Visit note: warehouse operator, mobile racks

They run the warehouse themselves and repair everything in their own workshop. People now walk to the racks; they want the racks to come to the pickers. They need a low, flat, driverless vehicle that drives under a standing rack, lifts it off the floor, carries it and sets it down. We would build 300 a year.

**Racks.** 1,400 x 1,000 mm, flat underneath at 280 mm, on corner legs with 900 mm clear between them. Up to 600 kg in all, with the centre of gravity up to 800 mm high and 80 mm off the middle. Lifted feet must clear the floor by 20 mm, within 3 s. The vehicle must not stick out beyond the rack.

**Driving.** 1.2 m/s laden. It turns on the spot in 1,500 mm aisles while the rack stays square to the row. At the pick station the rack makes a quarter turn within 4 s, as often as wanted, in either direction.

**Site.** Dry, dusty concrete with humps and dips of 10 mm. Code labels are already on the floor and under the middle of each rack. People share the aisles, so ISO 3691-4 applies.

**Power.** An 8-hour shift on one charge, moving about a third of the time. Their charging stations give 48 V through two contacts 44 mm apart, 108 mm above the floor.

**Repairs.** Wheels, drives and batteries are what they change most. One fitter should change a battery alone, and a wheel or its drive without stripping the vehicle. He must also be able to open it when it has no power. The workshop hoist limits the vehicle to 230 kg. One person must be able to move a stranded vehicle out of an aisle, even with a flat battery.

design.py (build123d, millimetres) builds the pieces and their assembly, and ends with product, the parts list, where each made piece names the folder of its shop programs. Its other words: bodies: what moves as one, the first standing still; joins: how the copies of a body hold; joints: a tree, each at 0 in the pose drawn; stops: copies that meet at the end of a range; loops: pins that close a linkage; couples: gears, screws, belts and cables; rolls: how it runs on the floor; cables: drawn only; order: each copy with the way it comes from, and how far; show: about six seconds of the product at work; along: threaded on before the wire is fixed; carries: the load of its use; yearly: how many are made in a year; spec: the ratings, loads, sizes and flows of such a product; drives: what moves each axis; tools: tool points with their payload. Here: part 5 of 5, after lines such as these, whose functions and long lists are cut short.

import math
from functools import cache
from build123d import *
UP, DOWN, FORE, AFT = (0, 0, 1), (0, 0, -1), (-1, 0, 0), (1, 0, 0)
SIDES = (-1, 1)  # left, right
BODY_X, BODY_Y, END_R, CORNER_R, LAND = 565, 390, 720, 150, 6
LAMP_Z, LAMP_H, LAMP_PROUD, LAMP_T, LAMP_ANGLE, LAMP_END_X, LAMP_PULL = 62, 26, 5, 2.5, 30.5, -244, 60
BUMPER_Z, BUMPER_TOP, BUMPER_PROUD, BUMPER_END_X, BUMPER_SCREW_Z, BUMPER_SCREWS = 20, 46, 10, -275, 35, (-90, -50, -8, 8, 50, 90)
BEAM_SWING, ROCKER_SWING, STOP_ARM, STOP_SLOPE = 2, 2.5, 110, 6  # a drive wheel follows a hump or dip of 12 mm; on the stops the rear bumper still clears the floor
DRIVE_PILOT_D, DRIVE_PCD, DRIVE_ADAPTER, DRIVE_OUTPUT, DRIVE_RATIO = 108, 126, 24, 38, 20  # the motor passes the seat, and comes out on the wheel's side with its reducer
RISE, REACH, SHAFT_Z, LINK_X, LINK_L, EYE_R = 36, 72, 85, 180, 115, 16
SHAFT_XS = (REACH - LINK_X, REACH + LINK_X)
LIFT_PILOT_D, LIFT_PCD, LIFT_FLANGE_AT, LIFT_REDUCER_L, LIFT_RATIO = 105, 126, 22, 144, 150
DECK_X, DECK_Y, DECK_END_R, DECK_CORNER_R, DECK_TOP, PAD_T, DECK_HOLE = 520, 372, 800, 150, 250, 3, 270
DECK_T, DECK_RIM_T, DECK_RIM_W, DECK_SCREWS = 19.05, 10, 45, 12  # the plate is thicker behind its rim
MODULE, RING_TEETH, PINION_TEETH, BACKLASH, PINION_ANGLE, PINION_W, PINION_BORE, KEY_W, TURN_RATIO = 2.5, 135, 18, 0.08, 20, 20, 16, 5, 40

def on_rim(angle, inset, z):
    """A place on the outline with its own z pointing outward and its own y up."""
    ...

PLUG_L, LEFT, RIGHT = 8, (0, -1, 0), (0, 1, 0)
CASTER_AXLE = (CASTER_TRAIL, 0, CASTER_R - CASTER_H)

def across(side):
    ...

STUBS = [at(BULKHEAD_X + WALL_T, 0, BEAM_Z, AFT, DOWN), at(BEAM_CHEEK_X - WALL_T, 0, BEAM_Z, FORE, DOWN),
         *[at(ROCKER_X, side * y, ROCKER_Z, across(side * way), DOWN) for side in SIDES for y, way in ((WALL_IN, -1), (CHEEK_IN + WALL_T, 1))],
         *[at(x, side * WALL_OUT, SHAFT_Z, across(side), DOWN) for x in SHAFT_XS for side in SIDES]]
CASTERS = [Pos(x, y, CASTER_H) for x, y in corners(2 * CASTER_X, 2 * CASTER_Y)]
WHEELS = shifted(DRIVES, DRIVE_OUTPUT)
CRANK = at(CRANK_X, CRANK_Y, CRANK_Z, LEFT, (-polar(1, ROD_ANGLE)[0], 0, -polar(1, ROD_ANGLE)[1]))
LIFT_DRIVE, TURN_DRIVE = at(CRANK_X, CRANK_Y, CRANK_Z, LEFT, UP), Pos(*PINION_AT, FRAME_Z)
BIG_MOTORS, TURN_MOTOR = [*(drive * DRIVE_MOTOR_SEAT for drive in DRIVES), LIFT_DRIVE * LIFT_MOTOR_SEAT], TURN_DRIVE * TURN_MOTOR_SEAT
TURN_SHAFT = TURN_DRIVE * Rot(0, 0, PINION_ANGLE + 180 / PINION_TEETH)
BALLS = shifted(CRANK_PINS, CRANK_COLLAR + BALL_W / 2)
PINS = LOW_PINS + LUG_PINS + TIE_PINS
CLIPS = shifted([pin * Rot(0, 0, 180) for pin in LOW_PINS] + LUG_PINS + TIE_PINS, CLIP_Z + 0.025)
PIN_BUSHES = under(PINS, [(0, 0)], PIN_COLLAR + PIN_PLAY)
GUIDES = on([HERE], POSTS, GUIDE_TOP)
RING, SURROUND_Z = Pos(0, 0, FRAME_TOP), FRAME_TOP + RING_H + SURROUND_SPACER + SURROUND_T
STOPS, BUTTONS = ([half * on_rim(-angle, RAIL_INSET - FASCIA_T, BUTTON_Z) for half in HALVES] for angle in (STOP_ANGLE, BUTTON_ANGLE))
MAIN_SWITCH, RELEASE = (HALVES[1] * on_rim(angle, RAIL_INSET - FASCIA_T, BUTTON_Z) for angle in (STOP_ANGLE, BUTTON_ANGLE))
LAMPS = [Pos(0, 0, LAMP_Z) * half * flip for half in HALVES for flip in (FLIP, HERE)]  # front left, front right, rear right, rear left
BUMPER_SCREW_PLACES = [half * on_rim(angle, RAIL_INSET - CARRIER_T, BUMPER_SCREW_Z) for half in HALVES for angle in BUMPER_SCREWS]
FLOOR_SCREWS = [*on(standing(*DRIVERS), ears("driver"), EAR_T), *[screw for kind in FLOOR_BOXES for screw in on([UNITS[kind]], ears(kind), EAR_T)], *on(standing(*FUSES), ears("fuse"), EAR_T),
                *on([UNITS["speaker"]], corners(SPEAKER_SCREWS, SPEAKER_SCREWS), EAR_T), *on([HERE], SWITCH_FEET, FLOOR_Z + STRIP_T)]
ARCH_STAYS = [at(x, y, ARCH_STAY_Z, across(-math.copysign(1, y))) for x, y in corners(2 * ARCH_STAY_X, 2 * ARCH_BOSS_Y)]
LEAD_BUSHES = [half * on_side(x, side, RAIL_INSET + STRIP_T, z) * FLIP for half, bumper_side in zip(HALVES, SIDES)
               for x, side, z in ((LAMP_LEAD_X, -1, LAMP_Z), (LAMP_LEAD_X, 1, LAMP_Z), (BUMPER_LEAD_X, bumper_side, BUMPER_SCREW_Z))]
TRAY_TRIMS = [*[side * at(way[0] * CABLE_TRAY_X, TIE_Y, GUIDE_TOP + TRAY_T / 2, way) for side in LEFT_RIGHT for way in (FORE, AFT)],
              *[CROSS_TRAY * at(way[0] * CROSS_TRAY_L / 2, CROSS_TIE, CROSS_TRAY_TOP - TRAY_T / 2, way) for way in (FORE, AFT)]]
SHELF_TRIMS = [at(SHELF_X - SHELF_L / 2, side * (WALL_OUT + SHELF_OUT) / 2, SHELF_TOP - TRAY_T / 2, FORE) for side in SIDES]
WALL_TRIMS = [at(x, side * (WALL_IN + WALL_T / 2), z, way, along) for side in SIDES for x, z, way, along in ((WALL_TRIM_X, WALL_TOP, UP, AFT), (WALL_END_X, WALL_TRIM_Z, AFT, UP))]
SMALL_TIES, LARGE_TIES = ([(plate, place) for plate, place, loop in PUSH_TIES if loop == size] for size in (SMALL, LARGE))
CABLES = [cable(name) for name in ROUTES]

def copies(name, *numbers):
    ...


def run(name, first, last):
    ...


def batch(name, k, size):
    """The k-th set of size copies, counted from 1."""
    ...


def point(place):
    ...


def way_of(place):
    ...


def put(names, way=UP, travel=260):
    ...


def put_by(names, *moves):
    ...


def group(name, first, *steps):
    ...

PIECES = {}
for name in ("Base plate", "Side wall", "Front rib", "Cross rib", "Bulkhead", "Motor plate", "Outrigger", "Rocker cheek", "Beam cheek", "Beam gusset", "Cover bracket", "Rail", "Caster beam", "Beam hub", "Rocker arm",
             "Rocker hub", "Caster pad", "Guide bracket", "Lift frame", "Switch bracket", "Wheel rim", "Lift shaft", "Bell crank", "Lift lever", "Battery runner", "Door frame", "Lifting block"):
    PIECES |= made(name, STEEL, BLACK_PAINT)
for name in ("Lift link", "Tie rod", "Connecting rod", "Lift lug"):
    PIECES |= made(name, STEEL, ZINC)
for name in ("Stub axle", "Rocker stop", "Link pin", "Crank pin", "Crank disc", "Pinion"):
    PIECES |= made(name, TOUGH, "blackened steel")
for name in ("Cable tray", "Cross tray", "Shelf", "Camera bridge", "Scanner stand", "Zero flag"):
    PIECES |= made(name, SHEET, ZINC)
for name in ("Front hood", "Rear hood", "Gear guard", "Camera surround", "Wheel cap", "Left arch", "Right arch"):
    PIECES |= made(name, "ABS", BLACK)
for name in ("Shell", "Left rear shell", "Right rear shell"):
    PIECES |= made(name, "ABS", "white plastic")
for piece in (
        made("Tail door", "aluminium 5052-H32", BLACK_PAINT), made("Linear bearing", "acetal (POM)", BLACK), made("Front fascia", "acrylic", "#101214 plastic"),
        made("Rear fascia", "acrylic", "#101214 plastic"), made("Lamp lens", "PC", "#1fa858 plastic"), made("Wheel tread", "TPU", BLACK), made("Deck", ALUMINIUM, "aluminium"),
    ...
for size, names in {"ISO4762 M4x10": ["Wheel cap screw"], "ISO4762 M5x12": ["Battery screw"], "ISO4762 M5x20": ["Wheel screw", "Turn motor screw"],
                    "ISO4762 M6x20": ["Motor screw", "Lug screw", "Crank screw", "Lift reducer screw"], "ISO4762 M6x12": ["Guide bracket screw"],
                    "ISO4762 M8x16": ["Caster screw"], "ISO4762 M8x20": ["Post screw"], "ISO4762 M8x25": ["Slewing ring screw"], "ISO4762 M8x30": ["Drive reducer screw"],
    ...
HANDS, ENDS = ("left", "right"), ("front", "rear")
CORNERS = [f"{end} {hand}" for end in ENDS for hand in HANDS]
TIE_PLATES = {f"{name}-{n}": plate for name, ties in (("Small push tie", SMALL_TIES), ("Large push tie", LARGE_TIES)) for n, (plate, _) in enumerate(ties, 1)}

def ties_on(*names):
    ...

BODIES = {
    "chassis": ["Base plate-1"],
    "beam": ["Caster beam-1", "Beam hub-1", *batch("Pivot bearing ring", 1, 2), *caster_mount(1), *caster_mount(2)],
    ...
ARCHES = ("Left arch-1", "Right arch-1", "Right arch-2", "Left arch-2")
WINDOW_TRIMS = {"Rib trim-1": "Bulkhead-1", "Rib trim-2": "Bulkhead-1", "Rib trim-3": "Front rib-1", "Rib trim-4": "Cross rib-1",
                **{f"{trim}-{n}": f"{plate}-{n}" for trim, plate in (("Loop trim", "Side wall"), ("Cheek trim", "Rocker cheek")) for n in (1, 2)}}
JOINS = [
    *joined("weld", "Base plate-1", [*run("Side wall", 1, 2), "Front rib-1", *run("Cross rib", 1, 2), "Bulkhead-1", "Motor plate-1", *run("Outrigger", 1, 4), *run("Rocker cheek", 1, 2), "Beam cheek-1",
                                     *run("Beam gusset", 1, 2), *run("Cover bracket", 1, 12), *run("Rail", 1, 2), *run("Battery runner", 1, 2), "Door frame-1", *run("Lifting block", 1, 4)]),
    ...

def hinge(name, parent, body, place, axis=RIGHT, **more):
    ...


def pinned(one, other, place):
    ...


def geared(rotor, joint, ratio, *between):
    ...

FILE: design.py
JOINTS = [
    hinge("beam", "chassis", "beam", STUBS[0], AFT, range=[-BEAM_SWING, BEAM_SWING], holds_by="load"),
    *[joint for k, hand in enumerate(HANDS) for joint in (
        hinge(f"{hand} rocker", "chassis", f"{hand} rocker", STUBS[2 + 2 * k], range=[-ROCKER_SWING, ROCKER_SWING], holds_by="load"),
        hinge(f"{hand} wheel", f"{hand} rocker", f"{hand} wheel", WHEELS[k], LEFT), hinge(f"{hand} rotor", f"{hand} rocker", f"{hand} rotor", BIG_MOTORS[k], LEFT))],
    *[joint for corner, place, carrier in zip(CORNERS, CASTERS, ("beam", "beam", "left rocker", "right rocker")) for joint in (
        hinge(f"{corner} swivel", carrier, f"{corner} fork", place, UP), hinge(f"{corner} caster", f"{corner} fork", f"{corner} caster", place * Pos(*CASTER_AXLE), LEFT))],
    hinge("lift", "chassis", "crank", CRANK, range=[0, 180]), hinge("lift rotor", "chassis", "lift rotor", BIG_MOTORS[2]), hinge("rod", "crank", "rod", BALLS[0]),
    *[hinge(f"{end} shaft", "chassis", f"{end} shaft", Pos(x, 0, SHAFT_Z)) for end, x in zip(ENDS, SHAFT_XS)],
    *[hinge(f"{corner} link", corner.split()[0] + " shaft", f"{corner} link", place) for corner, place in zip(CORNERS, PIN_BUSHES)],
    *[hinge(f"{hand} tie rod", "front shaft", f"{hand} tie rod", place) for hand, place in zip(HANDS, PIN_BUSHES[8:])],
    {"name": "rise", "type": "slide", "on": "chassis", "moves": "lift frame", "at": point(GUIDES[0]), "axis": list(UP), "range": [0, 2 * RISE]},
    hinge("deck", "lift frame", "deck", RING, UP), hinge("pinion", "lift frame", "pinion", TURN_DRIVE, UP), hinge("turn rotor", "lift frame", "turn rotor", TURN_MOTOR),
]


def fit_stub(n):
    out = way_of(STUBS[n - 1])
    return [put(f"Stub axle-{n}", out, 30), put(batch("Stub screw", n, 3), out, 15)]


def fit_bearings(k):
    return [put([f"Pivot bearing ring-{n}", f"Pivot bearing ball-{n}"], way_of(STUBS[n - 1]), 25) for n in (2 * k - 1, 2 * k)]


def fit_trims(name, places):
    return [put(f"{name}-{n}", way_of(place), 8) for n, place in enumerate(places, 1)]


def fit_ties(*plates):
    return [put(tie, way_of(place), 8) for tie, (_, place) in zip(TIE_PLATES, SMALL_TIES + LARGE_TIES) if tie in ties_on(*plates)]


def fit_caster(n):
    return [put([f"Caster plate-{n}", f"Caster fork-{n}", f"Caster wheel-{n}"], DOWN, 60), put(batch("Caster screw", n, 4), DOWN, 100)]


def fit_pins(*numbers):
    return [put(f"Link pin-{n}", way_of(PINS[n - 1]), 15) for n in numbers]


def fit_clips(*numbers):
    return [step for n in numbers for step in (put(f"Link washer-{n}", way_of(PINS[n - 1]), 6), put(f"Link clip-{n}", [round(-v) for v in Plane(CLIPS[n - 1]).x_dir], 25))]


def bushed(name, *numbers):
    return group(name, name, put(copies("Link bush", *numbers), way_of(PIN_BUSHES[numbers[0] - 1]), 15))


def hang_link(n, side):
    return [put_by(f"@Lift link-{n}", (0, -side * 17, 0), (-6, 0, 0), (0, 0, 200)), *fit_clips(n), put_by(f"@lug {n}", (0, side * 17, 0), (0, 0, 100)), *fit_clips(n + 4)]


def rocker_steps(n, side):
    out, inward = across(side), across(-side)
    return [group(f"rocker {n}", f"Rocker arm-{n}", put(f"Rocker hub-{n}", inward, 30), put(f"Caster pad-{n + 2}", DOWN, 100), *fit_bearings(n + 1), *fit_caster(n + 2)),
            put(f"@rocker {n}"), *fit_stub(2 * n + 1), *fit_stub(2 * n + 2), put(f"Rocker stop-{n}", out, 30), put(batch("Stub screw", len(STUBS) + n, 3), out, 15),
            group(f"drive {n}", [f"Drive reducer-{n}", f"Drive reducer input-{n}", f"Drive reducer hub-{n}"], put([f"Servo motor-{n}", f"Servo motor shaft-{n}"], inward, 40),
                  put(batch("Motor screw", n, 4), inward, 190)),
            put(f"@drive {n}", out, 270), put(batch("Drive reducer screw", n, 6), out, 70)]


def wheel_steps(n, side):
    out = across(side)
    return [group(f"wheel {n}", f"Wheel rim-{n}", {"put": [f"Wheel tread-{n}"], "in_place": "poured"}),  # the tread is injected round the rim
            put(f"@wheel {n}", out, 70), put(batch("Wheel screw", n, 8), out, 45),
            put(f"Wheel cap-{n}", out, 30), put(batch("Wheel cap screw", n, 4), out, 35)]


def panel_steps(head, back, place):
    out = way_of(place)
    return [put(head, out, 40), put(back, [-v for v in out], 20)]


def end_steps(n, way, fascias):
    return [put(fascias, way, 80), put(f"Stop collar-{n}", way_of(STOPS[n - 1]), 30), *panel_steps(f"Stop button-{n}", f"Stop contact block-{n}", STOPS[n - 1]),
            *panel_steps(f"Push button-{n}", f"Push button nut-{n}", BUTTONS[n - 1])]


LAMP_WAYS = [way_of(place * on_rim(LAMP_PULL, 0, 0)) for place in LAMPS]
ORDER = [
    {"put": ["Base plate-1"]}, put(run("Side wall", 1, 2)), put(["Front rib-1", *run("Cross rib", 1, 2), "Bulkhead-1"]), put(["Motor plate-1", *run("Outrigger", 1, 4), "Beam cheek-1", "Door frame-1"]),
    put([*run("Rocker cheek", 1, 2), *run("Beam gusset", 1, 2), *run("Battery runner", 1, 2)]),
    *[step for n in range(1, 13) for step in (group(f"cover bracket {n}", f"Cover bracket-{n}", put(f"Cover nut-{n}", DOWN, 10)), put(f"@cover bracket {n}"))],
    put("Rail-1", FORE, 460), put("Rail-2", AFT, 460), put(run("Lifting block", 1, 4), DOWN, 40),
    {"put": list(WINDOW_TRIMS), "in_place": "wound"},  # each trim is pushed on round its window's edge
    *[put(f"Lead bush-{n}", way_of(place), 8) for n, place in enumerate(LEAD_BUSHES, 1)], *fit_ties("Base plate", "Outrigger", "Door frame"),
    put("Bumper carrier-1", FORE, 320), put("Bumper carrier-2", AFT, 320), *[put(f"Bumper screw-{n}", way_of(place), 30) for n, place in enumerate(BUMPER_SCREW_PLACES, 1)],
    put("Bumper-1", FORE, 320), put("Bumper-2", AFT, 320),
    group("beam", "Caster beam-1", put("Beam hub-1", FORE, 40), put(run("Caster pad", 1, 2), DOWN, 40), *fit_bearings(1), *fit_caster(1), *fit_caster(2)),
    put("@beam"), *fit_stub(1), *fit_stub(2),
    *rocker_steps(1, -1), *rocker_steps(2, 1),
    *[bushed(f"Lift link-{n}", n, n + 4) for n in (1, 2, 3, 4)], *[bushed(f"Tie rod-{n}", n + 8, n + 10) for n in (1, 2)],
    *[group(f"lug {n}", f"Lift lug-{n}", *fit_pins(n + 4)) for n in (1, 2, 3, 4)],
    group("front shaft", "Lift shaft-1", put("Lift lever-1", LEFT, 130), put("Bell crank-1", LEFT, 60), put("Bell crank-2", RIGHT, 60), *fit_bearings(4), *fit_pins(1, 2, 9, 10), put("Crank pin-2", LEFT, 22)),
    group("rear shaft", "Lift shaft-2", put("Bell crank-3", LEFT, 60), put("Bell crank-4", RIGHT, 60), *fit_bearings(5), *fit_pins(3, 4, 11, 12)),
    put("@front shaft"), *fit_stub(7), *fit_stub(8), put("@rear shaft"), *fit_stub(9), *fit_stub(10),
    put_by(["Lift reducer-1", "Lift reducer input-1", "Lift reducer output-1"], (0, 22, 0), (0, 0, 200)), put("Dowel-3", LEFT, 20), put(run("Lift reducer screw", 1, 8), LEFT, 40),
    put_by(["Servo motor-3", "Servo motor shaft-3"], (0, 40, 0), (0, 0, 200)), put(batch("Motor screw", 3, 4), RIGHT, 30),
    group("crank", "Crank disc-1", put("Crank pin-1", LEFT, 22)), put_by("@crank", (0, -12, 0), (0, 0, 200)), put(run("Crank screw", 1, 7), LEFT, 30),
    group("rod", "Connecting rod-1", put(["Rod bearing ring-1", "Rod bearing ball-1"], LEFT, 20), put(["Rod bearing ring-2", "Rod bearing ball-2"], LEFT, 20)),
    put_by("@rod", (0, -21, 0), (0, 0, 200)), *[step for n, side in enumerate(2 * SIDES, 1) for step in hang_link(n, side)], put(run("Crank clip", 1, 2), UP, 45),
    *[put_by(f"@Tie rod-{n}", (0, side * 17, 0), (0, 0, 100)) for n, side in enumerate(SIDES, 1)], *fit_clips(9, 10, 11, 12),
    group("camera bridge", "Camera bridge-1", put([*run("Ear nut", 3, 4), *run("Post nut", 5, 8)], DOWN, 110), put([*run("Ear nut", 5, 6), *run("Post nut", 1, 4)], UP, 10),
          put("Code camera-1", UP, 30), put(run("Ear screw", 3, 4), UP, 50), put("Code camera-2", DOWN, 110), put(run("Ear screw", 5, 6), DOWN, 110),
          *[step for n, way in enumerate((DOWN, UP), 1) for step in (put(batch("Ring light post", n, 4), way, 110), put(f"Ring light-{n}", way, 80), put(batch("Board screw", n + 1, 4), way, 80))]),
    group("scanner stand", "Scanner stand-1", put("Laser scanner-1", UP, 30), put(run("Scanner screw", 1, 4), DOWN, 110), put("Depth camera-1", DOWN, 110), put(run("Scanner screw", 5, 6), UP, 30)),
    group("lift switches", "Switch bracket-1", put(run("Proximity switch", 1, 2), AFT, 35), put(copies("Switch nut", 1, 3), AFT, 25), put(copies("Switch nut", 2, 4), FORE, 35)),
    put("@camera bridge"), put("@scanner stand"), put("@lift switches"),
    *[put_by(f"Servo driver-{n}", (0, -side * 20, 0), (0, 0, 200)) for n, side in zip((2, 4), SIDES)], put(copies("Servo driver", 1, 3)), put_by("Terminal block-1", (0, 0, 20), (-20, 0, 0), (0, 0, 200)),
    put(["Converter-1", "Contactor-1", "Network switch-1", *run("Fuse", 1, 2), "Speaker-1", "Safety controller-1", "Precharge unit-1", "Brake chopper-1"]),
    put(run("Floor screw", 1, len(FLOOR_SCREWS)), UP, 12), put(run("Foot screw", 1, 8), UP, 12), put("Precharge fuse-1", UP, 30), put("Precharge fuse screw-1", UP, 30),
    put("Cross tray-1"), put(run("Cross tray screw", 1, 2), AFT, 20), put("Battery-1", AFT, 280), put(run("Battery screw", 1, 2)),
    *[step for n, side in enumerate(SIDES, 1) for step in (group(f"guide {n}", f"Guide bracket-{n}", *fit_ties(f"Guide bracket-{n}")), put(f"@guide {n}"), put(batch("Guide bracket screw", n, 4), across(side), 15))],
    put(run("Linear bearing", 1, 4), UP, 60), put(run("Linear bearing screw", 1, 16), UP, 20), put(run("Cable tray", 1, 2), UP, 60), put(run("Cable tray screw", 1, 6), UP, 30),
    group("controller shelf", "Shelf-1", put(run("Ear nut", 1, 2), DOWN, 30), put("Controller-1", UP, 30), put(run("Ear screw", 1, 2), UP, 40)),
    group("board shelf", "Shelf-2", put(run("Board standoff", 1, 4), DOWN, 30), put("Interface board-1", UP, 30), put(run("Board screw", 1, 4), UP, 20)),
    put("@controller shelf", UP, 100), put("@board shelf", UP, 100), *[put(batch("Shelf screw", n, 2), across(side), 12) for n, side in enumerate(SIDES, 1)],
    *fit_trims("Wall trim", WALL_TRIMS), *fit_trims("Tray trim", TRAY_TRIMS), *fit_trims("Shelf trim", SHELF_TRIMS),
    *fit_ties("Side wall", "Bulkhead"),
    *wheel_steps(1, -1), *wheel_steps(2, 1),
    *[step for n, (arch, place) in enumerate(zip(ARCHES, ARCH_STAYS), 1) for step in (group(f"arch {n}", arch, put(f"Arch insert-{n}", way_of(place), 15), put(f"Arch stay-{n}", way_of(place), 15)), put(f"@arch {n}"))],
    put(run("Arch screw", 1, 8)), *[put(f"Stay screw-{n}", way_of(place), 12) for n, place in enumerate(ARCH_STAYS, 1)],
    group("lift frame", "Lift frame-1", put(run("Guide post", 1, 4), DOWN, 20), put(run("Post screw", 1, 4), UP, 30),
          put(["Turn reducer-1", "Turn reducer input-1", "Turn reducer output-1"], DOWN, 40), put(run("Turn reducer screw", 1, 4), UP, 45),
          put(["Turn motor-1", "Turn motor shaft-1"], LEFT, 40), put(run("Turn motor screw", 1, 4), LEFT, 130), put("Pinion key-1", way_of(TURN_SHAFT * Rot(0, 90, 0)), 10),
          put("Dowel-1", UP, 20), put(["Slewing inner ring-1", "Slewing gear ring-1"], UP, 40), put(run("Slewing ring screw", 1, 8), UP, 40), put("Dowel-2", UP, 20),
          put("Pinion-1", UP, 40), put("Pinion washer-1", UP, 20), put("Pinion screw-1", UP, 25), put("Gear guard-1", UP, 50), put(run("Guard screw", 1, 4), UP, 45),
          put("Proximity switch-3", UP, 60), put("Switch nut-5", UP, 40), put("Switch nut-6", DOWN, 25), *fit_ties("Lift frame")),
    put("@lift frame"), put(run("Lug screw", 1, 8), UP, 60),
    *end_steps(1, FORE, "Front fascia-1"), *end_steps(2, AFT, run("Rear fascia", 1, 2)),
    *panel_steps("Main switch-1", "Main switch block-1", MAIN_SWITCH), *panel_steps("Release button-1", "Release button nut-1", RELEASE),
    *[put(f"{name}-{n}", way, 40) for n, way in enumerate(LAMP_WAYS, 1) for name in ("Lamp strip", "Lamp lens")],
    {"put": run("Cable tie", 1, 13), "in_place": "tied"},
    put(["Shell-1", "Left rear shell-1", "Right rear shell-1"]), put(run("Antenna", 1, 2), AFT, 15),
    put(run("Hood post", 1, 8), UP, 90), put(["Front hood-1", "Rear hood-1"], UP, 120), put(run("Hood washer", 1, 12), UP, 90), put(run("Hood screw", 1, 12), UP, 90),
    group("tail door", "Tail door-1", put(run("Ear nut", 7, 10), FORE, 10), put(["Charge block-1", *run("Charge contact", 1, 2)], AFT, 30), put("Rear sensor-1", AFT, 20), put(run("Ear screw", 7, 10), AFT, 30)),
    put("@tail door", AFT, 80), put(run("Door screw", 1, 4), AFT, 60),
    group("deck", "Deck-1", put("Zero flag-1", DOWN, 20), put(run("Flag screw", 1, 2), DOWN, 20), put(["Deck pad-1", "Type plate-1"], UP, 20)),
    put("@deck", UP, 40), put(run("Deck screw", 1, DECK_SCREWS), UP, 35), put(run("Pad plug", 1, DECK_SCREWS), UP, 10),
    group("camera well", "Camera surround-1", put("Camera window-1", DOWN, 20)), put(run("Surround spacer", 1, 4), UP, 30), put("@camera well", UP, 60), put(run("Surround screw", 1, 4), UP, 30),
]

product = {
    "name": "Low-profile lifting warehouse AGV", "yearly": 300, "pieces": PIECES, "bodies": BODIES, "joins": JOINS, "joints": JOINTS,
    "stops": [*[{"joint": "beam", "at": -side * BEAM_SWING, "between": ["Caster beam-1", f"Side wall-{n}"]} for n, side in enumerate(SIDES, 1)],
              *[{"joint": f"{hand} rocker", "at": way * ROCKER_SWING, "between": [f"Rocker arm-{n}", f"Rocker stop-{n}"]} for n, hand in enumerate(HANDS, 1) for way in SIDES]],
    "loops": [pinned("rod", "front shaft", BALLS[1]), *[pinned(f"{hand} tie rod", "rear shaft", place) for hand, place in zip(HANDS, PIN_BUSHES[10:])],
              *[pinned(f"{corner} link", "lift frame", place) for corner, place in zip(CORNERS, PIN_BUSHES[4:])]],
    "couples": [*[geared(f"{hand} rotor", f"{hand} wheel", DRIVE_RATIO, f"Drive reducer input-{n}", f"Drive reducer hub-{n}") for n, hand in enumerate(HANDS, 1)],
                geared("lift rotor", "lift", LIFT_RATIO, "Lift reducer input-1", "Lift reducer output-1"),
                {"follows": "pinion", "drive": "deck", "ratio": -RING_TEETH / PINION_TEETH, "between": ["Pinion-1", "Slewing gear ring-1"]},
                geared("turn rotor", "pinion", TURN_RATIO, "Turn reducer input-1", "Turn reducer output-1")],
    # Torque at each joint: the motor's 2.4 or 1.27 N m through its gearing, less losses; peaks are what the drivers let the reducers bear
    "drives": [*[{"joint": f"{hand} wheel", "by": [f"Servo motor-{n}", f"Servo motor shaft-{n}"], "rated": 45, "peak": 130, "speed": 890, "brake": True} for n, hand in enumerate(HANDS, 1)],
               {"joint": "lift", "by": ["Servo motor-3", "Servo motor shaft-3"], "rated": 300, "peak": 600, "speed": 120, "brake": True},
               {"joint": "deck", "by": ["Turn motor-1", "Turn motor shaft-1"], "rated": 280, "peak": 560, "speed": 60, "brake": True}],
    "rolls": {"along": list(FORE), "wheels": [*[[f"{hand} wheel", f"Wheel tread-{n}"] for n, hand in enumerate(HANDS, 1)], *[[f"{corner} caster", f"Caster wheel-{n}"] for n, corner in enumerate(CORNERS, 1)]]},
    "tools": [{"on": "Deck pad-1", "at": [0, 0, DECK_TOP], "payload_kg": 600}],
    "carries": [{"on": ["Deck pad-1"], "newtons": 5900}],
    "cables": CABLES,
    "order": ORDER,
    "show": [{"move": {"roll": 500}, "seconds": 1.5}, {"move": {"lift": 180}, "seconds": 1.5}, {"move": {"deck": 90}, "seconds": 1.5}, {"move": {"deck": 180, "roll": 0}, "seconds": 1.5},
             {"move": {"lift": 0}, "seconds": 1.5}],
    "spec": {"size": [2 * (BODY_X + BUMPER_PROUD), 2 * (BODY_Y + BUMPER_PROUD), DECK_TOP], "grams": 180000, "volts": 48, "run_hours": 8},
}
